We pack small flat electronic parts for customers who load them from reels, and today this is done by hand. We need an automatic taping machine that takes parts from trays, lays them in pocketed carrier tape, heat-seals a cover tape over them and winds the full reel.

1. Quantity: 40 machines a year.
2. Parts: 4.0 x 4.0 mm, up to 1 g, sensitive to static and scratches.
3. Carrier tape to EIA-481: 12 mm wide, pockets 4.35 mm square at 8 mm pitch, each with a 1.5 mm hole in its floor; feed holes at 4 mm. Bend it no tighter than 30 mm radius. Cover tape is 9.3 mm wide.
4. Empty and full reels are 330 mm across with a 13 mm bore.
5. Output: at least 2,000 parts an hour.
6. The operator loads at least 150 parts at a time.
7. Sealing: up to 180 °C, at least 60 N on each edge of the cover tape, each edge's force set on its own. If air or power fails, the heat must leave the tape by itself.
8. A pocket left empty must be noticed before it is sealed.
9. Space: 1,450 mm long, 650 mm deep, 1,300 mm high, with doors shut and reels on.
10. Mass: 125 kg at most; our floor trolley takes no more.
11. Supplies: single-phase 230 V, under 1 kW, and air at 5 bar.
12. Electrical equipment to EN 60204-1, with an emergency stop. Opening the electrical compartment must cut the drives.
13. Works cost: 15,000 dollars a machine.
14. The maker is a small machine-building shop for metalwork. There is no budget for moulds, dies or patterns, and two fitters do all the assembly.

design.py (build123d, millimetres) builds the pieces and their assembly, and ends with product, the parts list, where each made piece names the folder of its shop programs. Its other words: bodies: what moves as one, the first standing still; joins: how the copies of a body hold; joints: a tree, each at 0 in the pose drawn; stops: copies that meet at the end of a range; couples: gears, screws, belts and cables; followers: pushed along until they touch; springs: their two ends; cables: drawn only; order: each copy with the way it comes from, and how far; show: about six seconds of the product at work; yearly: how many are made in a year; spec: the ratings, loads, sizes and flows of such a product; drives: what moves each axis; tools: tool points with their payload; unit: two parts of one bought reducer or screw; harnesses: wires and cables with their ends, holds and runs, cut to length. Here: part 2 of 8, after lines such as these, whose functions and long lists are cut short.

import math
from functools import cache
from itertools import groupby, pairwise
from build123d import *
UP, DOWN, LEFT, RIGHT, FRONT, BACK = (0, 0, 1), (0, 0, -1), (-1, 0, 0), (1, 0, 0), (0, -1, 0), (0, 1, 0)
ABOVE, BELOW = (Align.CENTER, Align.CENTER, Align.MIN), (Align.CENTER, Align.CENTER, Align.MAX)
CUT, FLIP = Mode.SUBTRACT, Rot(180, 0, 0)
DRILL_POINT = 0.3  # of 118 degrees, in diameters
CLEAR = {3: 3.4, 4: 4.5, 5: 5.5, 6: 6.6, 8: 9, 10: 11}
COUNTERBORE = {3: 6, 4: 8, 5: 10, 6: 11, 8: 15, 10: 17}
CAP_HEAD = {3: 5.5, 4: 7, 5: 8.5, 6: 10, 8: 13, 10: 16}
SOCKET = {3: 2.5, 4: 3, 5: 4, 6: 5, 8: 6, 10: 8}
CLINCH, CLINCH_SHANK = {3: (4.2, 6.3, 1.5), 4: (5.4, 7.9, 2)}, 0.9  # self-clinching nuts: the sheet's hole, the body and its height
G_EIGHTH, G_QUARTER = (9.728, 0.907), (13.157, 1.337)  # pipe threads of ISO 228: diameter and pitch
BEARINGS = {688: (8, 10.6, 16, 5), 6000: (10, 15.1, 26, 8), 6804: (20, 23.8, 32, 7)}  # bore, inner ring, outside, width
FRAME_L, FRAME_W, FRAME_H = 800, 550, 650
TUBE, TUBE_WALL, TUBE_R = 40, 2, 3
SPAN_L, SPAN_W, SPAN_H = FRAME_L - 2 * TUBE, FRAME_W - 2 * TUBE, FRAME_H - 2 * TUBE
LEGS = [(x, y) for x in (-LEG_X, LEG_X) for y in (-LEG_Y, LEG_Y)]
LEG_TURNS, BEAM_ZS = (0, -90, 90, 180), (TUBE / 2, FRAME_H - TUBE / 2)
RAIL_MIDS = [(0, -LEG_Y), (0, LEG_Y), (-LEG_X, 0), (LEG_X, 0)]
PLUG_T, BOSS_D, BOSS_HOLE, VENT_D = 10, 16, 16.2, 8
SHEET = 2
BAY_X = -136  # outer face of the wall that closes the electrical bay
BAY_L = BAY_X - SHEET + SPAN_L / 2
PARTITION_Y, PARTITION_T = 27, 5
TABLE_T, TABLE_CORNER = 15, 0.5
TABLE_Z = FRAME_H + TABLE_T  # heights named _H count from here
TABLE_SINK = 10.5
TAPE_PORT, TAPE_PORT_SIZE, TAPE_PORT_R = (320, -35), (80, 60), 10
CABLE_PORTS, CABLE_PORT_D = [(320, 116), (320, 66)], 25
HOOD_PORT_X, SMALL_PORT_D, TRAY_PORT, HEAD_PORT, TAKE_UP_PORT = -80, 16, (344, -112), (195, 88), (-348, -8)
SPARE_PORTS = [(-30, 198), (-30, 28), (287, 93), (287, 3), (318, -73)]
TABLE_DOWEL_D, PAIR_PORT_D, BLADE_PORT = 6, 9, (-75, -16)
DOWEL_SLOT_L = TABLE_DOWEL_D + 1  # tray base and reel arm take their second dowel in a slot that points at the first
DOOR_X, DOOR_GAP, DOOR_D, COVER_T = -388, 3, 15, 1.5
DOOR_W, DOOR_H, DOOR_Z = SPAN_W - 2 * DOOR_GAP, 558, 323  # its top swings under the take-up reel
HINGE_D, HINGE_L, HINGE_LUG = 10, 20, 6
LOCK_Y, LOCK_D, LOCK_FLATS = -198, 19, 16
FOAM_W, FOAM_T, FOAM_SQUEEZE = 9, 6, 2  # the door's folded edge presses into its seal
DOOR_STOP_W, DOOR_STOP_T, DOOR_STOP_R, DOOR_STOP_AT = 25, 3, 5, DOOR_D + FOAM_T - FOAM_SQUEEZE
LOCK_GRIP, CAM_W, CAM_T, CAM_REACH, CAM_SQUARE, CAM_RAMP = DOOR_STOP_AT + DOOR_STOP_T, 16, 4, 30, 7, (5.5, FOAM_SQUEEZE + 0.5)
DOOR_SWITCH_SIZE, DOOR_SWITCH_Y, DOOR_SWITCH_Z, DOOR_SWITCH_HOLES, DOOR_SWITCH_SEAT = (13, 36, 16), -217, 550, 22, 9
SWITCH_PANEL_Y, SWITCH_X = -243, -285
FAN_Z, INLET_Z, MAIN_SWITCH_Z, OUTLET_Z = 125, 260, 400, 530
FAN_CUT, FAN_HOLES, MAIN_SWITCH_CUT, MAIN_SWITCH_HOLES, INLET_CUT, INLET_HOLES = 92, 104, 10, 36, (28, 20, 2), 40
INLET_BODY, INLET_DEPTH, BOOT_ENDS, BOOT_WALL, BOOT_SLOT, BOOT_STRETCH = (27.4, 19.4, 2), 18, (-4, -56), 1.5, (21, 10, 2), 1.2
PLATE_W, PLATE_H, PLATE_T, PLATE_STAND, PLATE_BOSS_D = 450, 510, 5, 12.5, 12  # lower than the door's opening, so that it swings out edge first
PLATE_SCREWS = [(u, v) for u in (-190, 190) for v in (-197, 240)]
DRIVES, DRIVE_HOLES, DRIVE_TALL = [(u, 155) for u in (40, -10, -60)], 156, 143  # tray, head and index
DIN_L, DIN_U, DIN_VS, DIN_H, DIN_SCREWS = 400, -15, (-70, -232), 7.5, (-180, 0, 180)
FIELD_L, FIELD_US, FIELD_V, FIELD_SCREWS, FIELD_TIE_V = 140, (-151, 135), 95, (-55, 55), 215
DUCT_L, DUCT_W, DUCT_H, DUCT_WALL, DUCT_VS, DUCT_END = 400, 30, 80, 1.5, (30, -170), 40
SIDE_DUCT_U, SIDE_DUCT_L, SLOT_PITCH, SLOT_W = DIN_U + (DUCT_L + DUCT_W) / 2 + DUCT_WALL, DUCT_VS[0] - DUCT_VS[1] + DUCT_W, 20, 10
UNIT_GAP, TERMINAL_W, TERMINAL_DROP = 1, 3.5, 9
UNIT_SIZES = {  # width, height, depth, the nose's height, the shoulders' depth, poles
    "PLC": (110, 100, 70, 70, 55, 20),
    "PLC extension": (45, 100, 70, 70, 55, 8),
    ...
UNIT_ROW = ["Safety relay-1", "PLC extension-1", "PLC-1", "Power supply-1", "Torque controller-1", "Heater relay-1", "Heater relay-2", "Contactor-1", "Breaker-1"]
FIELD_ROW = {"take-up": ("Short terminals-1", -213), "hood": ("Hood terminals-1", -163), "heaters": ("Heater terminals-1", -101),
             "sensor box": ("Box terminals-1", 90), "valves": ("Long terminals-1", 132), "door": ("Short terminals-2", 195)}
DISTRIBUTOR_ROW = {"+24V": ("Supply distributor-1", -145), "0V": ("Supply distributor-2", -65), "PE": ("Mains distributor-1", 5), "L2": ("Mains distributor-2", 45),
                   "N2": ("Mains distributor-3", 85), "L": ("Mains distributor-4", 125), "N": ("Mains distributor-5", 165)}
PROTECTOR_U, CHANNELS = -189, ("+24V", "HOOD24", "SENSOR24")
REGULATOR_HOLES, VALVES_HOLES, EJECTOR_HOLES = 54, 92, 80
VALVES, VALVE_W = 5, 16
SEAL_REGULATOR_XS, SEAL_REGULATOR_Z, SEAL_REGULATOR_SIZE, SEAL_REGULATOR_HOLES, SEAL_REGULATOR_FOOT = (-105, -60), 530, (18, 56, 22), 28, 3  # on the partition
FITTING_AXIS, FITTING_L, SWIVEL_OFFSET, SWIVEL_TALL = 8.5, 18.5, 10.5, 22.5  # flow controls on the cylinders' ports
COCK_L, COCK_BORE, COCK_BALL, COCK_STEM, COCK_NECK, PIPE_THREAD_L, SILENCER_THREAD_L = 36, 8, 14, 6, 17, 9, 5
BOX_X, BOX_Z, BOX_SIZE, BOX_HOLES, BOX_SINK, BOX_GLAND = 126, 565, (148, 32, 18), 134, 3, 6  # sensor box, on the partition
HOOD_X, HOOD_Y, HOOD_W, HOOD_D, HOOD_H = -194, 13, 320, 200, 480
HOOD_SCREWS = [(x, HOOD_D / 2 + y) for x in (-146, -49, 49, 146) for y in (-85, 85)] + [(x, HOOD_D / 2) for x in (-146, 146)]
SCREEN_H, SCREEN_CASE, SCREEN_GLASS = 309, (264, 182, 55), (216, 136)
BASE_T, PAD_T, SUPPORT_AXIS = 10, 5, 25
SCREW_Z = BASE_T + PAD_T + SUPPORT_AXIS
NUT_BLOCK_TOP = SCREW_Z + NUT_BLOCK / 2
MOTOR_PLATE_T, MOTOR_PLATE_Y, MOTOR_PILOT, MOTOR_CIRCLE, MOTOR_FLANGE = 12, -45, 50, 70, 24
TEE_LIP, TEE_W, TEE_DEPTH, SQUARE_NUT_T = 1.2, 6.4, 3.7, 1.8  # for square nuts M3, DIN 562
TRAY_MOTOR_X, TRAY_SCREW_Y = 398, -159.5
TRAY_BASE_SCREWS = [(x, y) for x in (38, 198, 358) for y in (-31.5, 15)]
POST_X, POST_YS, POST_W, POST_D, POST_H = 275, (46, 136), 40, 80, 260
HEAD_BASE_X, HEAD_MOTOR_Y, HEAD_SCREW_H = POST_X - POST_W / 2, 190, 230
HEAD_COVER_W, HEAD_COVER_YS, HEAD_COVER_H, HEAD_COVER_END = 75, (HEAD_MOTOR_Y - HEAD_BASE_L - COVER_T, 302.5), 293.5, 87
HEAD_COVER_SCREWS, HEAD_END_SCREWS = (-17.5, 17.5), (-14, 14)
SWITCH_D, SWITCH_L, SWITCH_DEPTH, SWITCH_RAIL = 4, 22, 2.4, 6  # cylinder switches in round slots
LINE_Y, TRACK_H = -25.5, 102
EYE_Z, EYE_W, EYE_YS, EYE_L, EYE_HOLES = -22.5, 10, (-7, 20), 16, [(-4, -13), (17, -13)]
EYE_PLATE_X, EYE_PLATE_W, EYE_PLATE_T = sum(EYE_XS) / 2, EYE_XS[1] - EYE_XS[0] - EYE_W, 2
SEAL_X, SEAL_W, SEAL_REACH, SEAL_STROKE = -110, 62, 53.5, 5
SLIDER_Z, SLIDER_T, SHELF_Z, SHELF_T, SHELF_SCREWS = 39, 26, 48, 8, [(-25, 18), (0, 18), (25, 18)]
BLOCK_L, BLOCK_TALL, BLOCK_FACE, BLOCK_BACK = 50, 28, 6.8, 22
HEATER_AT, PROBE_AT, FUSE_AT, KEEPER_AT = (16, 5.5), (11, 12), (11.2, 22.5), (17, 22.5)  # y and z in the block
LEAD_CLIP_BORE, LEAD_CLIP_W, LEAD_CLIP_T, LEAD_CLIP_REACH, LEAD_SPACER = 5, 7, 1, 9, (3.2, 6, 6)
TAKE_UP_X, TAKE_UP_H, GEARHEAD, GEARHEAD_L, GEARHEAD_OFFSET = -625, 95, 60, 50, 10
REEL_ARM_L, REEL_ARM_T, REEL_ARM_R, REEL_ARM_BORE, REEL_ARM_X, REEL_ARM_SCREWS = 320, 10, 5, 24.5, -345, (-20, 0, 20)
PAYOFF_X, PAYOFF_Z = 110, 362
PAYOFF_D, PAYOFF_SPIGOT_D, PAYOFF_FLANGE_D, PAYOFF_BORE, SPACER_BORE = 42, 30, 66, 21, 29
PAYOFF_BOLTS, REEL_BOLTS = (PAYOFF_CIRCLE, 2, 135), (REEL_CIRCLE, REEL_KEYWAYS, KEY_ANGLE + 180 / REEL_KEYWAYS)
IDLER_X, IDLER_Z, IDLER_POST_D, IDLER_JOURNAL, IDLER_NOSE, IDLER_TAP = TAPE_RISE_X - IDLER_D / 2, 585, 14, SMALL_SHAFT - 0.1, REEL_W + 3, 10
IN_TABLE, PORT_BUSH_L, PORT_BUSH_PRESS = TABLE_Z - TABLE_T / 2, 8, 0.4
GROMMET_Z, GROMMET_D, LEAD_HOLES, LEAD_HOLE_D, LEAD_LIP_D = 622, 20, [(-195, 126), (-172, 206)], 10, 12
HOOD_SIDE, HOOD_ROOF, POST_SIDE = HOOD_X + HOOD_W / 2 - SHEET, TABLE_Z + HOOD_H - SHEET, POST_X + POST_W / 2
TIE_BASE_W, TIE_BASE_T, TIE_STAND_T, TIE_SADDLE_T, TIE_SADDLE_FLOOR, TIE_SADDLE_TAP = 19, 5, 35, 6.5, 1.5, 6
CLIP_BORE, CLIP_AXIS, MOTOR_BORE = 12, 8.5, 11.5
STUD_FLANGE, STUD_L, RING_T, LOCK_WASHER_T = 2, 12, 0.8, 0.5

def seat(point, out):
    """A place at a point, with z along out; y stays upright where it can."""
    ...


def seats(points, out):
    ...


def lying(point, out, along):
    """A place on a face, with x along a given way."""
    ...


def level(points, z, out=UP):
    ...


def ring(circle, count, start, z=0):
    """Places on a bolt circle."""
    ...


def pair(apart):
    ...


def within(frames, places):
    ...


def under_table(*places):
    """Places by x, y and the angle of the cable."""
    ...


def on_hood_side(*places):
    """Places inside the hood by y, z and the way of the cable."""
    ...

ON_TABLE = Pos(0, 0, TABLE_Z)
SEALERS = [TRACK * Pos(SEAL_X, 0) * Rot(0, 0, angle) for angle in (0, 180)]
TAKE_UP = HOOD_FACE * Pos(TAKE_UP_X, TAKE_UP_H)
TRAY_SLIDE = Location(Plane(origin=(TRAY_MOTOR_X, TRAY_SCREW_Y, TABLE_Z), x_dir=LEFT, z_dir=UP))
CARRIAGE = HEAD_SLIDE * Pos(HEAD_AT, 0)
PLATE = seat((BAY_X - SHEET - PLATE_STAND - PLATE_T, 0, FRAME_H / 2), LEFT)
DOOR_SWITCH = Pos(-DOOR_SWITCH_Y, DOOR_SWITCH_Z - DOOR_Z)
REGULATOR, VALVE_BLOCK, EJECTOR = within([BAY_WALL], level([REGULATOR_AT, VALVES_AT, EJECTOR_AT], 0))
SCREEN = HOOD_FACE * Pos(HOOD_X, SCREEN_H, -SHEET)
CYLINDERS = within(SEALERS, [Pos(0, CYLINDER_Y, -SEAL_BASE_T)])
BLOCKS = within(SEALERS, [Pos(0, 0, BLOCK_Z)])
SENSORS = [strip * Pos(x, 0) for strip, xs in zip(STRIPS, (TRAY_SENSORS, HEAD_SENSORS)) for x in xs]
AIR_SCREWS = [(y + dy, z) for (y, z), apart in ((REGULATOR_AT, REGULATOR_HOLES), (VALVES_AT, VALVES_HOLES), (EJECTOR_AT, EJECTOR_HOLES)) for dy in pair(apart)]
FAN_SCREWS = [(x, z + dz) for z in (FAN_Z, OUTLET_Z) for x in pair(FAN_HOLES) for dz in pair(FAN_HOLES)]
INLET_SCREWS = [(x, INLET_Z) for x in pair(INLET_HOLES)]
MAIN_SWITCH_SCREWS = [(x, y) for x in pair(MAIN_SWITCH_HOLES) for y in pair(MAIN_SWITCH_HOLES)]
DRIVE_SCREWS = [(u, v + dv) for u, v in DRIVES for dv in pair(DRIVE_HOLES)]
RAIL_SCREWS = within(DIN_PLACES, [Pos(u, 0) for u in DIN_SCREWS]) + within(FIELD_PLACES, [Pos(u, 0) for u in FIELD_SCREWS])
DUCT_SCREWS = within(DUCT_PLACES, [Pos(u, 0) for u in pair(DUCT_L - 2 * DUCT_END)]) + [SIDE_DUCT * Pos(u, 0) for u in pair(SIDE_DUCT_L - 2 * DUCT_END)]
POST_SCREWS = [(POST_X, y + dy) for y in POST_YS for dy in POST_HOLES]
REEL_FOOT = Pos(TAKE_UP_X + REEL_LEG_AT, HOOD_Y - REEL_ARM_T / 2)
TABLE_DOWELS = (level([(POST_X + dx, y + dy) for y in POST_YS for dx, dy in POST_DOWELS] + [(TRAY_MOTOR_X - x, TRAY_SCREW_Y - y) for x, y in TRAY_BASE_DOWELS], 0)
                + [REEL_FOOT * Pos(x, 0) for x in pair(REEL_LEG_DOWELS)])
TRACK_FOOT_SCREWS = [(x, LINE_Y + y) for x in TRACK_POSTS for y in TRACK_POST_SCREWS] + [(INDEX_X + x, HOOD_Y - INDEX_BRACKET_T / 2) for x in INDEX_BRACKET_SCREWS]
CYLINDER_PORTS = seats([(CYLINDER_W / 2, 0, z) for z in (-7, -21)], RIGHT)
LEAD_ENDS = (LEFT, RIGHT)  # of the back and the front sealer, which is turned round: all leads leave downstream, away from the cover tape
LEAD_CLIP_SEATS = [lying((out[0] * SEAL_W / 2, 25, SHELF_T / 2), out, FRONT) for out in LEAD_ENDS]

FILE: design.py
HEAD_COVER_HOLES = (level([(x - SCREW_Z, HEAD_MOTOR_Y - MOTOR_PLATE_T / 2) for x in HEAD_COVER_SCREWS], 0)
                    + seats([(-BASE_T / 2, HEAD_COVER_YS[0], HEAD_SCREW_H + y - HEAD_COVER_H) for y in HEAD_END_SCREWS], FRONT))

# Sockets, ports and leads: z points the way out
DRIVE_SOCKETS = {  # place, plug, and the socket's width, height and depth
    "motor": (seat((0, DRIVE_TALL / 2, 70), BACK), "pluggable 5.08 4", (20.7, 15.4, 8)),
    "encoder": (seat((0, DRIVE_TALL / 2, 115), BACK), "D-sub 9", (17, 9, 6)),
    "mains": (seat((0, -DRIVE_TALL / 2, 55), FRONT), "pluggable 5.08 3", (15.7, 15.4, 8)),
    "safety": (seat((0, -DRIVE_TALL / 2, 75), FRONT), "pluggable 3.81 2", (8.8, 11.4, 6)),
    "control": (seat((0, -DRIVE_TALL / 2, 95), FRONT), "pluggable 3.81 6", (24, 11.4, 6)),
}
SCREEN_SOCKETS = {"panel": (seat((55, -SCREEN_CASE[1] / 2, -35), FRONT), "pluggable 5.08 2", (10.6, 15.4, 8)),
                  "bus": (seat((80, -SCREEN_CASE[1] / 2, -35), FRONT), "pluggable 3.81 3", (12.6, 11.4, 6))}
SWITCH_TERMINALS = [seat((0, 21.5, -20), BACK), seat((0, -21.5, -20), FRONT)]
BUTTON_TERMINALS = seat((0, 0, -36), DOWN)
AXIS_SOCKETS = [(Pos(x, 21, UNIT_SIZES["PLC"][2]), *DRIVE_SOCKETS["control"][1:]) for x in (41, 13, -15)]
BOX_PORTS = level([(18 * (column - 2.5), y) for column in range(6) for y in pair(16)], BOX_SIZE[2])
BOX_LEAD = seat((-BOX_SIZE[0] / 2 - BOX_GLAND, 0, BOX_SIZE[2] / 2), LEFT)
SENSOR_LEAD, SWITCH_LEAD, EYE_LEAD = lying((0, 6.5, -8), DOWN, BACK), Pos(0, SWITCH_L / 2 - 3, 3), seat((0, 0, -EYE_L), DOWN)
DOOR_SWITCH_LEAD = seat((-DOOR_SWITCH_SIZE[0] / 2, 0, 6), LEFT)
EJECTOR_SOCKET = (seat((0, 15, 34), BACK), "JST ZH 3", (6.2, 3.2, 3))
VALVE_SOCKET = (seat((-VALVES_HOLES / 2 - 5, -37, 9), LEFT), *DRIVE_SOCKETS["control"][1:])
REGULATOR_PORTS = [seat((-20, 0, 26), LEFT), seat((20, 0, 26), RIGHT)]
VALVE_FEED = seat((VALVES_HOLES / 2 + 5, 12, 8), RIGHT)
VALVE_EXHAUST, EJECTOR_EXHAUST = seat((-VALVES_HOLES / 2 - 5, -10, 8), LEFT), Pos(-25, 0, 16)
AIR_COCK = REGULATOR * REGULATOR_PORTS[0]
COCK_PIVOT = lying((0, 0, COCK_L / 2 - 2), BACK, UP)
VALVE_PORTS = [[Pos(VALVE_W * (k - VALVES // 2), y, 40) for y in pair(14)] for k in range(VALVES)]
EJECTOR_PORTS = [seat((-32, -10, 8), FRONT), seat((-21, -10, 8), FRONT), seat((28, 10, 8), BACK)]  # drive, release and vacuum
FITTING_MOUTH, ELBOW_MOUTH = Pos(-SWIVEL_OFFSET, 0, SWIVEL_TALL), seat((FITTING_L, 0, FITTING_AXIS), RIGHT)
ELBOWS = within(CYLINDERS, [port * Rot(0, 0, -135) for port in CYLINDER_PORTS])
THROTTLE = EJECTOR * EJECTOR_PORTS[1] * Rot(0, 0, 90)
SEAL_REGULATOR_PORTS = [seat((0, out[1] * SEAL_REGULATOR_SIZE[1] / 2, 14), out) for out in (FRONT, BACK)]  # in and out

# Where cables pass, and what holds them
ENTRY_YS = {name: -u for name, (_, u) in FIELD_ROW.items()} | {name: -u for name, (u, _) in zip(("tray motor", "head motor", "index motor"), DRIVES)}
GROMMETS = {"Wide grommet": ["hood"], "Motor grommet": ["tray motor", "head motor", "index motor"], "Narrow grommet": ["heaters", "sensor box", "valves"]}
ENTRIES = {name: Pos(ENTRY_YS[name], GROMMET_Z) for names in GROMMETS.values() for name in names}
HOOD_PORTS = [(HOOD_PORT_X, ENTRY_YS[name]) for name in ("hood", "heaters", "index motor")]
TUBE_PORTS = [(SEAL_X, LINE_Y), HEAD_PORT]
SENSOR_PORTS = [tuple((sensor * SENSOR_LEAD).position)[:2] for sensor in SENSORS[:3]]
PAIR_PORTS = [BLADE_PORT, (EYE_PLATE_X, LINE_Y)]
TIE_BASES = {  # by harness: the copy that they stick to, and their places
    "hood": [("Hood-1", on_hood_side(*[(ENTRY_YS["hood"], z, UP) for z in (717, 867, 1017)])),
             ("Hood top-1", seats([(x, ENTRY_YS["hood"], HOOD_ROOF) for x in (-97, -197)], DOWN)),
             ("Hood-1", on_hood_side((123, 838, FRONT), (80, 1100, FRONT))),
             ("Touch panel-1", [SCREEN * seat((x, -78, -SCREEN_CASE[2]), DOWN) for x in (50, -10)])],
    "heaters": [("Hood-1", on_hood_side((ENTRY_YS["heaters"], 715, UP), (65, 815, FRONT), (90, 925, UP), (110, 1055, UP))),
                ("Hood top-1", seats([(x, 130, HOOD_ROOF) for x in (-130, -250)], DOWN))],
    "tray motor": [("Table-1", under_table((-40, ENTRY_YS["tray motor"], 0), (95, -80, -15)))],
    "head motor": [("Table-1", under_table((-40, ENTRY_YS["head motor"], 0), (80, 63, 35)))],
    "sensor box": [("Table-1", under_table((-75, ENTRY_YS["sensor box"] + 15, 45))), ("Partition-1", [seat((-10, PARTITION_Y, BOX_Z), FRONT)])],
    "blade switches": [("Table-1", under_table((35, -25, 160)))],
    "head sensors": [("Table-1", under_table((150, 5, 55), (268, POST_YS[0], 10))),
                     ("Post-1", [lying((POST_SIDE, POST_YS[0], z), RIGHT, UP) for z in (720, 868)] + [lying((POST_X, 18, TABLE_Z + POST_H), UP, BACK)])],
    "tray sensor 1": [("Table-1", under_table((250, -165, 145), (175, -115, 115)))],
    "tray sensor 2": [("Table-1", under_table((85, -135, 90)))],
    "tray sensor 3": [("Table-1", under_table((58, -118, 80)))],
    "main switch": [("Switch panel-1", [lying((SWITCH_X + 35, SWITCH_PANEL_Y + SHEET, MAIN_SWITCH_Z - 15), BACK, DOWN)])],
    "valves": [("Bay wall-1", [lying((BAY_X, -205, 540), RIGHT, UP)])],
    "take-up": [("Table-1", under_table((-240, 193, 45), (-328, 82, 70)))],
    "door": [("Switch panel-1", [seat((SWITCH_X + 15, SWITCH_PANEL_Y + SHEET, 595), BACK)])],
    "blade air": [("Bay wall-1", [lying((BAY_X, -20, 550), RIGHT, UP)])],
    "head air": [("Partition-1", [seat((10, PARTITION_Y, 595), FRONT)]), ("Table-1", under_table((135, 60, 30), (85, -15, 90))),
                 ("Head carriage-1", [CARRIAGE * Pos(0, -12, NUT_BLOCK_TOP)])],
    **{f"{name} strip": [("Mounting plate-1", [PLATE * lying((u, FIELD_TIE_V, 0), UP, BACK)])] for name, (_, u) in FIELD_ROW.items()},
}
TIE_PLACES = [(name, copy, place) for name, lots in TIE_BASES.items() for copy, places in lots for place in places]
PORT_BUSHES = level([TRAY_PORT, CABLE_PORTS[0], HOOD_PORTS[1]], FRAME_H)
LEAD_CLIPS = [sealer * Pos(0, 0, SHELF_Z) * place * Pos(0, 0, LEAD_SPACER[2]) for sealer, place in zip(SEALERS, LEAD_CLIP_SEATS)]
LEAD_CLIP_EYE = seat((LEAD_CLIP_REACH, 0, LEAD_CLIP_T + LEAD_CLIP_BORE / 2), BACK)
TIE_STANDS = under_table((232, -95, -10), (208, CABLE_PORTS[0][1] - 8, 10))  # they give the servo cables room to turn up through the table
CABLE_CLIPS = [lying((POST_SIDE, y, z), RIGHT, UP) * Rot(0, 0, -lean) for y, z, lean in ((120, 735, 5), (160, 798, 60))]
CLIP_MIDDLE, BUSH_MIDDLE = seat((0, 0, CLIP_AXIS), RIGHT), Pos(0, 0, PORT_BUSH_L / 2)
PLATE_SADDLE = seat((MOTOR_PLATE_T / 2, MOTOR_PLATE_Y, 52), FRONT)
ARM_SADDLES = seats([(x, -GEARHEAD / 2, REEL_ARM_T / 2) for x in (195, 80)], FRONT)
TIE_SADDLES = [TRAY_SLIDE * PLATE_SADDLE, *within([TAKE_UP], ARM_SADDLES)]
EARTH_STUDS = [  # the copy that each is welded to; its wire leaves along x
    ("Switch panel-1", lying((SWITCH_X - 45, SWITCH_PANEL_Y + SHEET, INLET_Z + 60), BACK, DOWN)),
    ("Bay floor-1", lying((-260, -DISTRIBUTOR_ROW["PE"][1], TUBE + SHEET), UP, RIGHT)),
    ("Bay floor-1", lying((-345, 120, TUBE + SHEET), UP, BACK)),
    ("Bay back-1", lying((-300, FRAME_W / 2 - SHEET, 550), FRONT, UP)),
    ("Door-1", lying((DOOR_X + COVER_T, 195, 260), RIGHT, DOWN)),
    ("Hood-1", lying((HOOD_SIDE, 125, 800), LEFT, DOWN)),
    ("Bay back-1", lying((-240, FRAME_W / 2 - SHEET, 128), FRONT, RIGHT)),
]
STUD_SEATS = [place * Pos(0, 0, STUD_FLANGE) for _, place in EARTH_STUDS]
ON_RING, ON_WASHER = Pos(0, 0, RING_T), Pos(0, 0, RING_T + LOCK_WASHER_T)
TABLE_EARTH = lying((-300, 198, -TABLE_T), DOWN, RIGHT)
PLATE_EARTH = lying((-204, -197, 0), UP, LEFT)
EARTH_SCREWS = [ON_TABLE * TABLE_EARTH, PLATE * PLATE_EARTH]
EARTH_RINGS = within(EARTH_SCREWS, [Pos(0, 0, LOCK_WASHER_T)])  # on aluminium the toothed washer lies under the ring and cuts through the oxide
BLOCK_EARTH_SEATS = [lying((out[0] * (BLOCK_L / 2 - 6), BLOCK_BACK, 17), BACK, out) for out in LEAD_ENDS]
HEATER_SEATS, PROBE_SEATS, FUSE_SEATS, KEEPER_SEATS = [[lying((out[0] * BLOCK_L / 2, y, z), out, FRONT) for out in LEAD_ENDS] for y, z in (HEATER_AT, PROBE_AT, FUSE_AT, KEEPER_AT)]
HEATERS, PROBES, FUSES, KEEPERS, BLOCK_EARTHS = [[frame * place for frame, place in zip(BLOCKS, places)]
                                                 for places in (HEATER_SEATS, PROBE_SEATS, FUSE_SEATS, KEEPER_SEATS, BLOCK_EARTH_SEATS)]


# ---------------------------------------------------------------- Features

def block(x0, x1, y0, y1, z0, z1, mode=Mode.ADD):
    """A box between two values on each axis."""
    with Locations(((x0 + x1) / 2, (y0 + y1) / 2, (z0 + z1) / 2)):
        Box(abs(x1 - x0), abs(y1 - y0), abs(z1 - z0), mode=mode)


def barrel(d, z0, z1, mode=Mode.ADD):
    """A cylinder on the z axis."""
    with Locations((0, 0, (z0 + z1) / 2)):
        Cylinder(d / 2, abs(z1 - z0), mode=mode)


def groove(d, z, width):
    """Turns a shaft down to d, from z upward."""
    barrel(3 * d, z, z + width, CUT)
    barrel(d, z, z + width)


def drill(places, d, depth, pointed=False):
    with Locations(*places):
        Cylinder(d / 2, depth, align=BELOW, mode=CUT)
        if pointed:
            with Locations((0, 0, -depth)):
                Cone(0, d / 2, DRILL_POINT * d, align=BELOW, mode=CUT)


def tap(places, thread, depth):
    drill(places, thread, depth)


def clear(places, thread, depth, sink=0):
    """Clearance holes, counterbored for cap screws if sink is given."""
    drill(places, CLEAR[thread], depth)
    if sink:
        drill(places, COUNTERBORE[thread], sink)


def dowel_slot(place, depth):
    """It fits a table dowel across, and leaves it room along x."""
    with BuildSketch(Plane(place)) as slot:
        SlotOverall(DOWEL_SLOT_L, TABLE_DOWEL_D)
    extrude(slot.sketch, -depth, mode=CUT)


def sockets(*kinds):
    for place, _, size in kinds:
        with Locations(place):
            Box(*size, align=BELOW, mode=CUT)


def switch_slots(places, length):
    """Round slots for cylinder switches, along y."""
    with Locations(*places):
        Box(SWITCH_D - 1, length, SWITCH_DEPTH, align=BELOW, mode=CUT)
        with Locations(seat((0, 0, -SWITCH_DEPTH), BACK)):
            Cylinder(SWITCH_D / 2, length, mode=CUT)


def rims(part, which=(0, -1)):
    """The outer edges of a turned piece's end faces."""
    faces = part.faces().filter_by(Plane.XY).sort_by(Axis.Z)
    return [edge for k in which for edge in faces[k].outer_wire().edges()]


def flange(length, ears, depth, t):
    """One fold of a pan, inside radius t: it runs along y and hangs at x = 0; ears lengthen its leg at both ends."""
    with BuildPart() as fold:
        with BuildSketch(Plane.XZ):
            with Locations((-2 * t, -2 * t)):
                Circle(2 * t)
                Circle(t, mode=CUT)
                Rectangle(2 * t, 2 * t, align=Align.MIN, mode=Mode.INTERSECT)
        extrude(amount=length / 2, both=True)
        block(-t, 0, -length / 2 - ears[0], length / 2 + ears[1], -depth, -2 * t)
    return fold.part


def pan(xs, ys, t, right=0, back=0, left=0, front=0):
    """A sheet with its outer face on z = 0 and flanges of the given depths folded down; the corners are relieved."""
    x0, x1, y0, y1 = xs[0] + 2 * t * bool(left), xs[1] - 2 * t * bool(right), ys[0] + 2 * t * bool(front), ys[1] - 2 * t * bool(back)
    block(x0, x1, y0, y1, -t, 0)
    depths = (right, back, left, front)
    middles = ((xs[1], (y0 + y1) / 2), ((x0 + x1) / 2, ys[1]), (xs[0], (y0 + y1) / 2), ((x0 + x1) / 2, ys[0]))
    for k, depth in enumerate(depths):
        if depth:
            ears = [(t - 0.2) * bool(depths[(k + step) % 4]) for step in (-1, 1)]
            add(Pos(*middles[k]) * Rot(0, 0, 90 * k) * flange(x1 - x0 if k % 2 else y1 - y0, ears, depth, t))


def hexagon(across, z=0):
    with BuildSketch(Plane.XY.offset(z)) as outline:
        RegularPolygon(across / 2, 6, major_radius=False)
    return outline.sketch


@cache
def make_sleeve(bore, outside, length):
    """A plain ring: bushes, bearing rings and washers."""
    with BuildPart() as sleeve:
        barrel(outside, 0, length)
        barrel(bore, 0, length, CUT)
    return sleeve.part


# ---------------------------------------------------------------- Standard parts

@cache
def make_cap_screw(d, length):
    with BuildPart() as screw:
        barrel(d, -length, 0)
        barrel(CAP_HEAD[d], 0, d)
        chamfer(rims(screw), 0.1 * d)
        extrude(hexagon(SOCKET[d], d), -0.55 * d, mode=CUT)
    return screw.part


@cache
def make_button_screw(d, length):
    with BuildPart() as screw:
        with BuildSketch(Plane.XZ):
            with BuildLine():
                Polyline((0.38 * d, 0.55 * d), (0, 0.55 * d), (0, -length), (0.38 * d, -length), (d / 2, 0.12 * d - length), (d / 2, 0), (0.95 * d, 0), (0.95 * d, 0.08 * d))
                RadiusArc((0.38 * d, 0.55 * d), (0.95 * d, 0.08 * d), 1.2 * d)
            make_face()
        revolve(axis=Axis.Z)
        extrude(hexagon(0.6 * d, 0.55 * d), -0.35 * d, mode=CUT)
    return screw.part

@cache
def make_sunk_screw(d, length):
    with BuildPart() as screw:
        barrel(d, -length, 0)
        Cone(d / 2, 1.12 * d, 0.62 * d, align=BELOW)
        chamfer(rims(screw, [0]), 0.1 * d)
        extrude(hexagon(0.65 * d), -0.44 * d, mode=CUT)
    return screw.part


@cache
def make_set_screw(d, length):
    with BuildPart() as screw:
        barrel(d, -length, 0)
        chamfer(rims(screw, [0]), 0.12 * d)
        extrude(hexagon(d / 2), -0.4 * length, mode=CUT)
    return screw.part


@cache
def make_nut():
    with BuildPart() as nut:
        extrude(hexagon(7), 3.2)
        Hole(2)
    return nut.part


@cache
def make_square_nut():
    with BuildPart() as nut:
        Box(5.5, 5.5, SQUARE_NUT_T, align=BELOW)
        Hole(1.5)
    return nut.part


@cache
def make_clinch_nut(thread):
    hole, body, tall = CLINCH[thread]
    with BuildPart() as nut:
        barrel(hole, -CLINCH_SHANK, 0)
        barrel(body, 0, tall)
        Hole(thread / 2)
    return nut.part


@cache
def make_lock_washer(thread):
    """Toothed outside, DIN 6797 A, pressed flat."""
    with BuildPart() as washer:
        with BuildSketch():
            Circle(thread)
            Circle(thread / 2 + 0.15, mode=CUT)
            with PolarLocations(thread, 2 * thread):
                Rectangle(thread / 2, 1.2, mode=CUT)
        extrude(amount=LOCK_WASHER_T)
    return washer.part


@cache
def make_dowel(d, length):
    with BuildPart() as dowel:
        barrel(d, 0, length)
        chamfer(rims(dowel), 0.1 * d)
    return dowel.part


@cache
def make_clip(groove, outside, t):
    """DIN 6799, open toward +x."""
    with BuildPart() as clip:
        barrel(outside, 0, t)
        barrel(groove, 0, t, CUT)
        block(0, outside, *pair(0.8 * groove), 0, t, CUT)
    return clip.part


@cache
def make_circlip(groove, outside, t):
    """DIN 471, with its lugs toward +x."""
    with BuildPart() as clip:
        barrel(groove + 6, 0, t)
        block(0, outside, -3, 3, 0, t, Mode.INTERSECT)
        barrel(outside, 0, t)
        barrel(groove, 0, t, CUT)
        block(0, outside, -0.5, 0.5, 0, t, CUT)
        drill([Pos(groove / 2 + 1.2, y, t) for y in pair(3.5)], 1.2, t)  # for the pliers
    return clip.part


@cache
def make_spring(wire, mean, length, turns):
    """A coil at its fitted length."""
    with BuildPart() as spring:
        with BuildLine() as path:
            Helix((length - wire) / turns, length - wire, mean / 2, center=(0, 0, wire / 2))
        with BuildSketch(Plane(origin=path.line @ 0, z_dir=path.line % 0)):
            Circle(wire / 2)
        sweep(is_frenet=True)
    return spring.part


def make_inner_ring(name):
    bore, race, _, width = BEARINGS[name]
    return make_sleeve(bore, race, width)


def make_outer_ring(name):
    _, race, outside, width = BEARINGS[name]
    return make_sleeve(race + 0.4, outside, width)


def flow_control():
    barrel(5, -4, 0)
    extrude(hexagon(8), 3)
    barrel(10, 3, 14)
    barrel(5, 14, 16)  # needle


@cache
def make_fitting():
    """Push-in swivel with a flow control, M5 to a 4 mm tube that leaves along z."""
    with BuildPart() as fitting:
        flow_control()
        with Locations(FITTING_MOUTH):
            barrel(9, -FITTING_L, 0)
        with Locations(seat((0, 0, FITTING_AXIS), LEFT)):
            barrel(7, 0, SWIVEL_OFFSET)
            barrel(2.5, 0, SWIVEL_OFFSET, CUT)
        drill([FITTING_MOUTH], 4.2, FITTING_L - 2)
        barrel(2.6, -4, FITTING_AXIS + 2, CUT)
    return fitting.part


@cache
def make_elbow():
    """Push-in elbow with a flow control, M5 to a 4 mm tube that leaves toward +x."""
    with BuildPart() as elbow:
        flow_control()
        with Locations(seat((0, 0, FITTING_AXIS), RIGHT)):
            barrel(9, 0, FITTING_L)
            barrel(4.2, 0, FITTING_L, CUT)
        barrel(2.5, -4, FITTING_AXIS, CUT)
    return elbow.part


@cache
def make_silencer():
    with BuildPart() as silencer:
        barrel(G_EIGHTH[0], -SILENCER_THREAD_L, 0)
        extrude(hexagon(12), 4)
        with Locations((0, 0, 4)):
            Cone(5.5, 4, 14, align=ABOVE)  # sintered
        barrel(5, -SILENCER_THREAD_L, 16, CUT)
    return silencer.part


@cache
def make_grease_nipple():
    """Funnel type, DIN 3405 A."""
    with BuildPart() as nipple:
        barrel(6, -4, 0)
        extrude(hexagon(7), 3)
        with Locations((0, 0, 3)):
            Cone(1, 2.5, 1.5, align=BELOW, mode=CUT)
    return nipple.part


@cache
def make_cylinder_switch():
    """It senses the piston's magnet; z = 0 is the cylinder's face."""
    with BuildPart() as switch:
        with Locations(seat((0, 0, -SWITCH_DEPTH), BACK)):
            Cylinder(SWITCH_D / 2, SWITCH_L)
        Box(SWITCH_D - 1.2, SWITCH_L, SWITCH_DEPTH, align=BELOW)
        with Locations(SWITCH_LEAD):
            Box(SWITCH_D - 1.2, 5, 4, align=BELOW)
        drill([Pos(0, 3 - SWITCH_L / 2)], 2, 0.8)  # its clamping screw
    return switch.part


# ---------------------------------------------------------------- Frame and table

def tube_section(plane):
    with BuildSketch(plane) as section:
        RectangleRounded(TUBE, TUBE, TUBE_R)  # stock tube is round at all four corners
        RectangleRounded(TUBE - 2 * TUBE_WALL, TUBE - 2 * TUBE_WALL, TUBE_R - TUBE_WALL, mode=CUT)
    return section.sketch


LEG_VENTS = [((out[0] * TUBE / 2, out[1] * TUBE / 2, z), out) for out in (RIGHT, BACK) for z in BEAM_ZS]


@cache
def make_leg():
    with BuildPart() as leg:
        extrude(tube_section(Plane.XY), FRAME_H)
        drill([seat(point, out) for point, out in LEG_VENTS], VENT_D, TUBE_WALL)  # the beams breathe through these while they are welded
    return leg.part


def frame_beam(length):
    with BuildPart() as beam:
        extrude(tube_section(Plane.YZ), length / 2, both=True)
        Hole(BOSS_HOLE / 2)
    return beam.part


@cache
def make_long_beam():
    return frame_beam(SPAN_L)


@cache
def make_short_beam():
    return frame_beam(SPAN_W)


@cache
def make_leg_plug():
    side = TUBE - 2 * TUBE_WALL - 0.2
    with BuildPart() as plug:
        with BuildSketch():
            RectangleRounded(side, side, 2)
        extrude(amount=-PLUG_T)
        tap([Pos()], 10, PLUG_T)
    return plug.part


@cache
def make_beam_boss():
    with BuildPart() as boss:
        barrel(BOSS_D, -TUBE, 0)
        tap([Pos()], 10, TUBE)
    return boss.part


def make_partition():
    """Its origin is on the payoff's axis, on the front face."""
    with BuildPart() as partition:
        block(BAY_X - PAYOFF_X, FRAME_L / 2 - PAYOFF_X, TUBE - PAYOFF_Z, FRAME_H - TUBE - PAYOFF_Z, -PARTITION_T, 0)
        drill([Pos()], PAYOFF_SPIGOT_D + 0.4, PARTITION_T)
        tap(ring(*PAYOFF_BOLTS), 5, PARTITION_T)
        with Locations((-PAYOFF_X, -PAYOFF_Z)):
            tap([Pos(BOX_X + x, BOX_Z) for x in pair(BOX_HOLES)], 4, PARTITION_T)
            tap([Pos(x + dx, SEAL_REGULATOR_Z) for x in SEAL_REGULATOR_XS for dx in pair(SEAL_REGULATOR_HOLES)], 4, PARTITION_T)
            clear([Pos(IDLER_X, IDLER_Z)], 5, PARTITION_T)
    return partition.part


def make_bay_wall():
    with BuildPart() as wall:
        block(*pair(FRAME_W), TUBE, FRAME_H - TUBE, -SHEET, 0)
        block(*pair(SPAN_W), FRAME_H - TUBE, FRAME_H - 1, -SHEET, 0)
        drill(ENTRIES.values(), GROMMET_D, SHEET)
        drill(level(AIR_SCREWS, 0), CLINCH[4][0], SHEET)
    return wall.part


def make_bay_back():
    with BuildPart() as back:
        Box(BAY_L, SPAN_H, SHEET, align=BELOW)
    return back.part


def make_bay_floor():
    with BuildPart() as floor:
        Box(BAY_L, -2 * (SWITCH_PANEL_Y + SHEET), SHEET, align=ABOVE)
    return floor.part


def make_switch_panel():
    """The bay's front, set back so that nothing stands out of the frame"""
    with BuildPart() as panel:
        block(-SPAN_L / 2 - SWITCH_X, BAY_X - SHEET - SWITCH_X, TUBE, FRAME_H - TUBE, -SHEET, 0)
        with BuildSketch():
            with Locations((0, FAN_Z), (0, OUTLET_Z)):
                Rectangle(FAN_CUT, FAN_CUT)
            with Locations((0, INLET_Z)):
                RectangleRounded(*INLET_CUT)  # IEC 60320 C14
            with Locations((0, MAIN_SWITCH_Z)):
                Circle(MAIN_SWITCH_CUT / 2)
        extrude(amount=-SHEET, mode=CUT)
        drill(level(FAN_SCREWS, 0), CLINCH[4][0], SHEET)
        drill(level(INLET_SCREWS, 0), CLINCH[3][0], SHEET)
        clear(level([(x, MAIN_SWITCH_Z + y) for x, y in MAIN_SWITCH_SCREWS], 0), 4, SHEET)
    return panel.part


def make_table():
    with BuildPart() as table:
        Box(FRAME_L, FRAME_W, TABLE_T, align=BELOW)
        chamfer(table.edges().filter_by(Axis.Z), TABLE_CORNER)
        with BuildSketch():
            with Locations(TAPE_PORT):
                RectangleRounded(*TAPE_PORT_SIZE, TAPE_PORT_R)
        extrude(amount=-TABLE_T, mode=CUT)
        drill(level(CABLE_PORTS + HOOD_PORTS, 0), CABLE_PORT_D, TABLE_T)
        drill(level(TUBE_PORTS + [TRAY_PORT], 0), SMALL_PORT_D, TABLE_T)
        drill(level(PAIR_PORTS + [TAKE_UP_PORT], 0), PAIR_PORT_D, TABLE_T)
        drill(TABLE_DOWELS, TABLE_DOWEL_D, TABLE_T)
        clear(level(SPARE_PORTS + SENSOR_PORTS, 0), 6, TABLE_T)
        clear(level(LEGS + RAIL_MIDS, 0), 10, TABLE_T, TABLE_SINK)
        clear(level(POST_SCREWS, 0), 8, TABLE_T)
        clear(level(TRACK_FOOT_SCREWS, 0), 6, TABLE_T)
        clear([REEL_FOOT], 5, TABLE_T)
        tap(level([(HOOD_X + x, HOOD_Y + y) for x, y in HOOD_SCREWS], 0), 5, TABLE_T)
        tap(level([(TRAY_MOTOR_X - x, TRAY_SCREW_Y - y) for x, y in TRAY_BASE_SCREWS], 0), 6, TABLE_T)
        tap([TABLE_EARTH], 4, TABLE_T)
    return table.part


# ---------------------------------------------------------------- Electrical bay

def make_door():
    with BuildPart() as door:
        pan(pair(DOOR_W), pair(DOOR_H), COVER_T, DOOR_D, DOOR_D, DOOR_D, DOOR_D)
        with BuildSketch():
            with Locations((-LOCK_Y, 0)):  # double-D hole of a 19 mm cam lock
                Circle(LOCK_D / 2 + 0.1)
                Rectangle(2 * LOCK_D, LOCK_FLATS + 0.2, mode=Mode.INTERSECT)
        extrude(amount=-COVER_T, mode=CUT)
    return door.part


def make_door_stop():
    """A rim all round the bay's opening: it carries the seal, and the lock's cam turns behind it."""
    with BuildPart() as stop:
        with BuildSketch():
            with Locations((0, FRAME_H / 2 - DOOR_Z)):
                Rectangle(SPAN_W, SPAN_H)
                RectangleRounded(SPAN_W - 2 * DOOR_STOP_W, SPAN_H - 2 * DOOR_STOP_W, DOOR_STOP_R, mode=CUT)
        extrude(amount=-DOOR_STOP_T)
        tap([DOOR_SWITCH * Pos(0, y) for y in pair(DOOR_SWITCH_HOLES)], 3, DOOR_STOP_T)
    return stop.part


def make_door_seal():
    width, height = DOOR_W + 2 * DOOR_GAP, DOOR_H + 2 * DOOR_GAP
    with BuildPart() as seal:
        with BuildSketch():
            Rectangle(width, height)
            Rectangle(width - 2 * FOAM_W, height - 2 * FOAM_W, mode=CUT)
        extrude(amount=FOAM_T)
    return seal.part


def hinge_half(z0, z1):
    barrel(HINGE_D, z0, z1)
    block(0, HINGE_LUG, -2, 2, z0, z1)


@cache
def make_hinge_pin():
    with BuildPart() as half:
        hinge_half(-HINGE_L, 0)
        barrel(5.9, 0, 14)
    return half.part


@cache
def make_hinge_socket():
    with BuildPart() as half:
        hinge_half(0, HINGE_L)
        barrel(6, 0, 15, CUT)
    return half.part


def make_lock_barrel():
    with BuildPart() as lock:
        barrel(LOCK_D, -LOCK_GRIP, 0)
        Box(2 * LOCK_D, LOCK_FLATS, 2 * LOCK_GRIP, mode=Mode.INTERSECT)
        barrel(23, 0, 3)
        chamfer(rims(lock, [-1]), 1.5)
        Hole(6.05)
    return lock.part


def make_lock_nut():
    with BuildPart() as nut:
        extrude(hexagon(22), -3)
        Hole(LOCK_D / 2)
    return nut.part


def make_lock_plug():
    with BuildPart() as plug:
        barrel(12, -LOCK_GRIP, 3)
        barrel(14, 3, 4)
        block(*pair(CAM_SQUARE), *pair(CAM_SQUARE), -LOCK_GRIP - CAM_T - 0.5, 0)
        block(-1, 1, -4, 4, -8, 4, CUT)
    return plug.part


def make_lock_cam():
    with BuildPart() as cam:
        with BuildSketch():
            with Locations(((CAM_REACH - CAM_W / 2) / 2, 0)):
                SlotOverall(CAM_REACH + CAM_W / 2, CAM_W)
        extrude(amount=-CAM_T)
        chamfer(rims(cam, [-1]), *CAM_RAMP, reference=cam.faces().sort_by(Axis.Z)[-1])  # the ramp draws the door into its seal
        barrel(CAM_W - 1, -CAM_T, 0)
        Box(CAM_SQUARE, CAM_SQUARE, CAM_T, align=BELOW, mode=CUT)
    return cam.part


def make_door_switch():
    tall = DOOR_SWITCH_SIZE[2]
    with BuildPart() as switch:
        Box(*DOOR_SWITCH_SIZE, align=ABOVE)
        clear([Pos(0, y, tall) for y in pair(DOOR_SWITCH_HOLES)], 3, tall, tall - DOOR_SWITCH_SEAT)
    return switch.part


@cache
def make_plate_boss():
    with BuildPart() as boss:
        barrel(PLATE_BOSS_D, 0, PLATE_STAND)
        tap([Pos(0, 0, PLATE_STAND)], 6, PLATE_STAND)
    return boss.part


def make_mounting_plate():
    with BuildPart() as plate:
        with BuildSketch():
            RectangleRounded(PLATE_W, PLATE_H, 3)
        extrude(amount=-PLATE_T)
        clear(level(PLATE_SCREWS, 0), 6, PLATE_T)
        tap(level(DRIVE_SCREWS, 0) + RAIL_SCREWS + DUCT_SCREWS + [PLATE_EARTH], 4, PLATE_T)
    return plate.part


@cache
def make_din_rail(length, screws):
    """Top-hat rail 35 x 7.5, EN 60715."""
    with BuildPart() as rail:
        Box(length, 27, DIN_H, align=ABOVE)
        block(*pair(length), *pair(35), DIN_H - 1, DIN_H)
        block(*pair(length), *pair(25), 1, DIN_H, CUT)
        clear([Pos(u, 0, 1) for u in screws], 4, 1)
    return rail.part


def unit_front(name):
    width, _, _, nose, _, poles = UNIT_SIZES[name]
    if name == "Breaker":
        block(*pair(width - 6), 2, 8, 0, 9)  # toggle
    elif name == "Torque controller":
        barrel(16, 0, 12)  # sets the tape's pull
    elif name == "Power supply":
        with GridLocations(1, 8, 1, 11):
            Box(width - 12, 3, 2, align=BELOW, mode=CUT)  # vents
    elif name == "Contactor":
        Box(14, 8, 3, align=BELOW, mode=CUT)  # shows the armature
    elif name == "Circuit protector":
        with GridLocations(width / poles, 1, len(CHANNELS), 1):
            barrel(4, 0, 2)  # each channel's reset button
    elif f"{name}-1" in UNIT_ROW:
        with Locations((0, nose / 2 - 5)):
            with GridLocations(width / poles, 1, poles, 1):
                Cylinder(1.2, 1, mode=CUT)  # lamps
    else:
        Box(width, 6, 3, align=BELOW, mode=CUT)  # channel for the jumpers


@cache
def make_rail_unit(name):
    """A unit for the top-hat rail, whose face is z = 0, with a row of terminals above and below."""
    width, height, depth, nose, shoulder, poles = UNIT_SIZES[name]
    with BuildPart() as device:
        block(*pair(width), *pair(height), -5.5, shoulder)
        block(*pair(width), *pair(nose), 0, depth)
        block(*pair(width), *pair(34), -5.5, 0, CUT)
        block(*pair(width), *pair(35.2), -1.1, 0, CUT)
        with Locations((0, 0, shoulder)):
            with GridLocations(width / poles, height - 7, poles, 2):
                Box(2.4, 2.4, 4, mode=CUT)  # a blade opens the spring clamps here
        with Locations((0, 0, shoulder - TERMINAL_DROP)):
            with GridLocations(width / poles, height, poles, 2):
                Box(3, 12, 4, mode=CUT)
        with Locations((0, 0, depth)):
            unit_front(name)
        if name == "PLC":
            sockets(*AXIS_SOCKETS)
    return device.part


@cache
def make_duct(length, joined_ends=False):
    with BuildPart() as duct:
        Box(length, DUCT_W, DUCT_H, align=ABOVE)
        block(*pair(length), *pair(DUCT_W - 2 * DUCT_WALL), DUCT_WALL, DUCT_H, CUT)
        with Locations((0, 0, 6)):
            with GridLocations(SLOT_PITCH, 1, length // SLOT_PITCH - 1, 1):
                Box(SLOT_W, DUCT_W, DUCT_H, align=ABOVE, mode=CUT)
        with GridLocations(1, DUCT_W, 1, 2):
            block(*pair(length), -0.8, 0.8, DUCT_H - 4.2, DUCT_H - 2.8, CUT)
        if joined_ends:
            with GridLocations(length, 1, 2, 1):
                block(*pair(2 * DUCT_W), 0, DUCT_W, DUCT_WALL, DUCT_H, CUT)
        clear([Pos(u, 0, DUCT_WALL) for u in pair(length - 2 * DUCT_END)], 4, DUCT_WALL)
    return duct.part


@cache
def make_duct_lid(length):
    with BuildPart() as lid:
        block(*pair(length), *pair(DUCT_W + 2.4), -4, 1.2)
        Box(length, DUCT_W, 2.8, align=BELOW, mode=CUT)
        Box(length, DUCT_W - 1.4, 4, align=BELOW, mode=CUT)
    return lid.part


@cache
def make_servo_drive():
    with BuildPart() as drive:
        Box(40, 168, 3, align=ABOVE)
        Box(40, DRIVE_TALL, 135, align=ABOVE)
        fillet(drive.edges().filter_by(Axis.Y).group_by(Axis.Z)[-1], 3)
        with GridLocations(5, 1, 7, 1):
            block(-1.4, 1.4, *pair(DRIVE_TALL), 5, 36, CUT)  # air ways of the heat sink
        with Locations((0, 0, 135)):
            block(-14, 14, 50, 64, -1, 0, CUT)  # display
            with GridLocations(8, 1, 4, 1):
                drill([Pos(0, 42)], 5, 1)  # keys
        sockets(*DRIVE_SOCKETS.values())
        drill([Pos(0, y, 3) for y in pair(DRIVE_HOLES)], 5, 3)
    return drive.part


def filter_grille(depth):
    with BuildPart() as grille:
        Box(116.5, 116.5, 16, align=ABOVE)
        chamfer(grille.edges().group_by(Axis.Z)[-1], 1.5)
        Box(FAN_CUT - 1, FAN_CUT - 1, depth, align=BELOW)
        barrel(80, -depth, 9, CUT)
        with GridLocations(1, 12, 1, 6):
            block(-39, 39, -3, 3, 8, 16, CUT)  # louvres
        clear(level([(x, y) for x in pair(FAN_HOLES) for y in pair(FAN_HOLES)], 16), 4, 16, 10)
    return grille.part


def make_filter_fan():
    depth = 50
    with BuildPart() as fan:
        add(filter_grille(depth))
        barrel(38, -depth, -14)  # motor
        with Locations(*ring(60, 3, 30, -depth)):
            Box(26, 4, 3, align=ABOVE)
        with Locations(*ring(52, 5, 0, -28)):
            Box(22, 24, 1.5, rotation=(40, 0, 0))  # blades
    return fan.part


def make_outlet_filter():
    return filter_grille(18)


def make_mains_inlet():
    with BuildPart() as inlet:
        with BuildSketch():
            RectangleRounded(50, 23, 5)
        extrude(amount=3)
        with BuildSketch():
            RectangleRounded(*INLET_BODY)
        extrude(amount=-INLET_DEPTH)
        block(-12.2, 12.2, -8.2, 8.2, -14, 3, CUT)
        with Locations((-7, -2), (0, 2), (7, -2)):
            block(-1, 1, -2, 2, -26, -1)
        clear([Pos(x, 0, 3) for x in pair(INLET_HOLES)], 3, 3)
    return inlet.part


def make_inlet_boot():
    """Keeps fingers from the inlet's tabs, which stay live with the main switch off."""
    width, height, r = INLET_BODY
    mouth, tail = BOOT_ENDS
    with BuildPart() as boot:
        with BuildSketch(Plane.XY.offset(mouth)):
            RectangleRounded(width + 2 * BOOT_WALL, height + 2 * BOOT_WALL, r + BOOT_WALL)
            RectangleRounded(*BOOT_SLOT, mode=CUT)
        extrude(amount=tail - mouth)
        with BuildSketch(Plane.XY.offset(mouth)):
            RectangleRounded(width - BOOT_STRETCH, height - BOOT_STRETCH, r)  # stretched over the inlet's body
        extrude(amount=tail - mouth + BOOT_WALL, mode=CUT)
    return boot.part


def make_main_switch():
    with BuildPart() as switch:
        Box(43, 43, 30, align=BELOW)
        drill([Pos()], 6.1, 20)
        tap(level(MAIN_SWITCH_SCREWS, 0), 4, 12)
        drill(within(SWITCH_TERMINALS, [Pos(x, 0) for x in pair(14)]), 4, 8)
    return switch.part


def make_main_switch_plate():
    with BuildPart() as plate:
        with BuildSketch():
            RectangleRounded(48, 48, 3)
        extrude(amount=5)
        Hole(3.05)
        clear(level(MAIN_SWITCH_SCREWS, 5), 4, 5)
    return plate.part


def make_main_switch_knob():
    with BuildPart() as knob:
        barrel(6, -20, 5)
        barrel(28, 5, 11)
        with BuildSketch(Plane.XY.offset(11)):
            SlotOverall(34, 9, rotation=90)
        extrude(amount=16)
    return knob.part


@cache
def make_grommet(hole, bore, wall=SHEET, lip_d=None):
    """Slit on one side, so that it closes round a finished harness."""
    with BuildPart() as grommet:
        barrel(lip_d or 1.25 * hole, -wall - 2, 2)
        fillet(rims(grommet), 0.8)
        groove(hole, -wall, wall)
        Hole(bore / 2)
    return grommet.part


def make_port_bush(hole, bore=MOTOR_BORE):
    """Slit on one side, and pushed into the table from below."""
    with BuildPart() as bush:
        barrel(hole + 5, -2, 0)
        barrel(hole + PORT_BUSH_PRESS, 0, PORT_BUSH_L)
        chamfer(rims(bush, [-1]), 1)
        Hole(bore / 2)
    return bush.part


def sticky_foot():
    with BuildSketch() as outline:
        RectangleRounded(TIE_BASE_W, TIE_BASE_W, 1.5)
    extrude(outline.sketch, 2)


@cache
def make_cable_clip():
    with BuildPart() as clip:
        sticky_foot()
        with Locations(CLIP_MIDDLE):
            barrel(CLIP_BORE + 3, -5, 5)
            barrel(CLIP_BORE, -5, 5, CUT)
            block(-2, 2, 0, CLIP_BORE, -5, 5, CUT)
    return clip.part


@cache
def make_tie_base(tall=TIE_BASE_T):
    with BuildPart() as base:
        sticky_foot()
        Box(10, 6, tall, align=ABOVE)
        block(-2.7, 2.7, -3, 3, tall - 3, tall - 1, CUT)  # for ties to 4.8 wide
    return base.part


@cache
def make_tie_saddle():
    with BuildPart() as saddle:
        with BuildSketch():
            RectangleRounded(12, 10, 1.5)
        extrude(amount=TIE_SADDLE_T)
        block(-2.2, 2.2, -5, 5, 3.5, TIE_SADDLE_T - 1.5, CUT)
        clear([Pos(0, 0, TIE_SADDLE_T)], 3, TIE_SADDLE_T, TIE_SADDLE_T - TIE_SADDLE_FLOOR)
    return saddle.part


@cache
def make_earth_stud():
    with BuildPart() as stud:
        barrel(10, 0, STUD_FLANGE)
        barrel(4, 0, STUD_L)
        chamfer(rims(stud, [-1]), 0.4)
    return stud.part


def make_filter_regulator():
    with BuildPart() as regulator:
        Box(REGULATOR_HOLES + 12, 24, 2, align=ABOVE)
        block(-20, 20, -18, 18, 2, 46)
        with Locations(seat((0, 0, 26), BACK)):
            barrel(34, -80, 36)  # bowl and bonnet
            barrel(28, 36, 68)  # knob
            barrel(8, -88, -80)  # drain
        barrel(36, 46, 62)  # gauge
        barrel(32, 61, 62, CUT)
        drill(REGULATOR_PORTS[:1], G_QUARTER[0], PIPE_THREAD_L + 1)
        drill(REGULATOR_PORTS, 6.2, 15)
        drill(REGULATOR_PORTS, 4, 20)
        clear([Pos(x, 0, 2) for x in pair(REGULATOR_HOLES)], 4, 2)
    return regulator.part


@cache
def make_seal_regulator():
    """Sets one blade's force; its check valve lets the air back when the blade rises."""
    depth = SEAL_REGULATOR_SIZE[2]
    with BuildPart() as regulator:
        Box(*SEAL_REGULATOR_SIZE, align=ABOVE)
        Box(SEAL_REGULATOR_HOLES + 10, 12, SEAL_REGULATOR_FOOT, align=ABOVE)
        with Locations((0, 13, depth)):
            barrel(26, 0, 12)  # gauge
            barrel(23, 11, 12, CUT)
        with Locations((0, -14, depth)):
            barrel(15, 0, 24)  # knob
        drill(SEAL_REGULATOR_PORTS, 4.2, 14)
        drill(SEAL_REGULATOR_PORTS[:1], 2.5, SEAL_REGULATOR_SIZE[1])
        clear([Pos(x, 0, SEAL_REGULATOR_FOOT) for x in pair(SEAL_REGULATOR_HOLES)], 4, SEAL_REGULATOR_FOOT)
    return regulator.part


def make_air_cock():
    """Its male end lies below z = 0."""
    with BuildPart() as cock:
        barrel(G_QUARTER[0], -PIPE_THREAD_L, 0)
        extrude(hexagon(20), COCK_L)
        with Locations(COCK_PIVOT):
            barrel(12, 0, COCK_NECK)
            barrel(COCK_STEM + 0.06, 0, COCK_NECK, CUT)
            Sphere(COCK_BALL / 2 + 0.04, mode=CUT)
        Hole(COCK_BORE / 2)
        drill([Pos(0, 0, COCK_L)], G_QUARTER[0], PIPE_THREAD_L + 1)
    return cock.part


def make_air_cock_handle():
    with BuildPart() as handle:
        Sphere(COCK_BALL / 2)
        barrel(COCK_STEM, 0, COCK_NECK + 1)
        Cylinder(COCK_BORE / 2, COCK_BALL, rotation=(0, 90, 0), mode=CUT)
        with BuildSketch(Plane.XY.offset(COCK_NECK + 0.3)):
            SlotOverall(26, 10)
        extrude(amount=10)
    return handle.part


def make_air_plug():
    """For a quick coupling of 7.2, European profile."""
    with BuildPart() as plug:
        barrel(G_QUARTER[0], -PIPE_THREAD_L, 0)
        extrude(hexagon(17), 5)
        barrel(12, 5, 20)
        groove(9.5, 13, 3)
        barrel(10, 20, 25)
        chamfer(rims(plug), 0.6)
        Hole(3.6)
    return plug.part


def make_valve_block():
    """Five valves on a manifold: vacuum, release, lift, front blade and back blade."""
    with BuildPart() as valves:
        Box(VALVES_HOLES + 10, 44, 16, align=ABOVE)
        with GridLocations(VALVE_W, 1, VALVES, 1):
            block(-7.5, 7.5, -22, 22, 16, 40)
            block(-7, 7, -52, -22, 18, 42)  # coil
        drill([port for k, ports in enumerate(VALVE_PORTS) for port in ports[k < 2:]], 4.2, 14)  # the first two have one outlet
        block(-VALVES_HOLES / 2 - 5, VALVES * VALVE_W / 2, -52, -22, 0, 18)  # wiring channel
        sockets(VALVE_SOCKET)
        drill([VALVE_FEED], 6.2, VALVES_HOLES)
        drill([VALVE_EXHAUST], 6, VALVES_HOLES)
        drill([VALVE_EXHAUST], G_EIGHTH[0], SILENCER_THREAD_L + 0.5)
        clear([Pos(x, 0, 16) for x in pair(VALVES_HOLES)], 4, 16)
    return valves.part
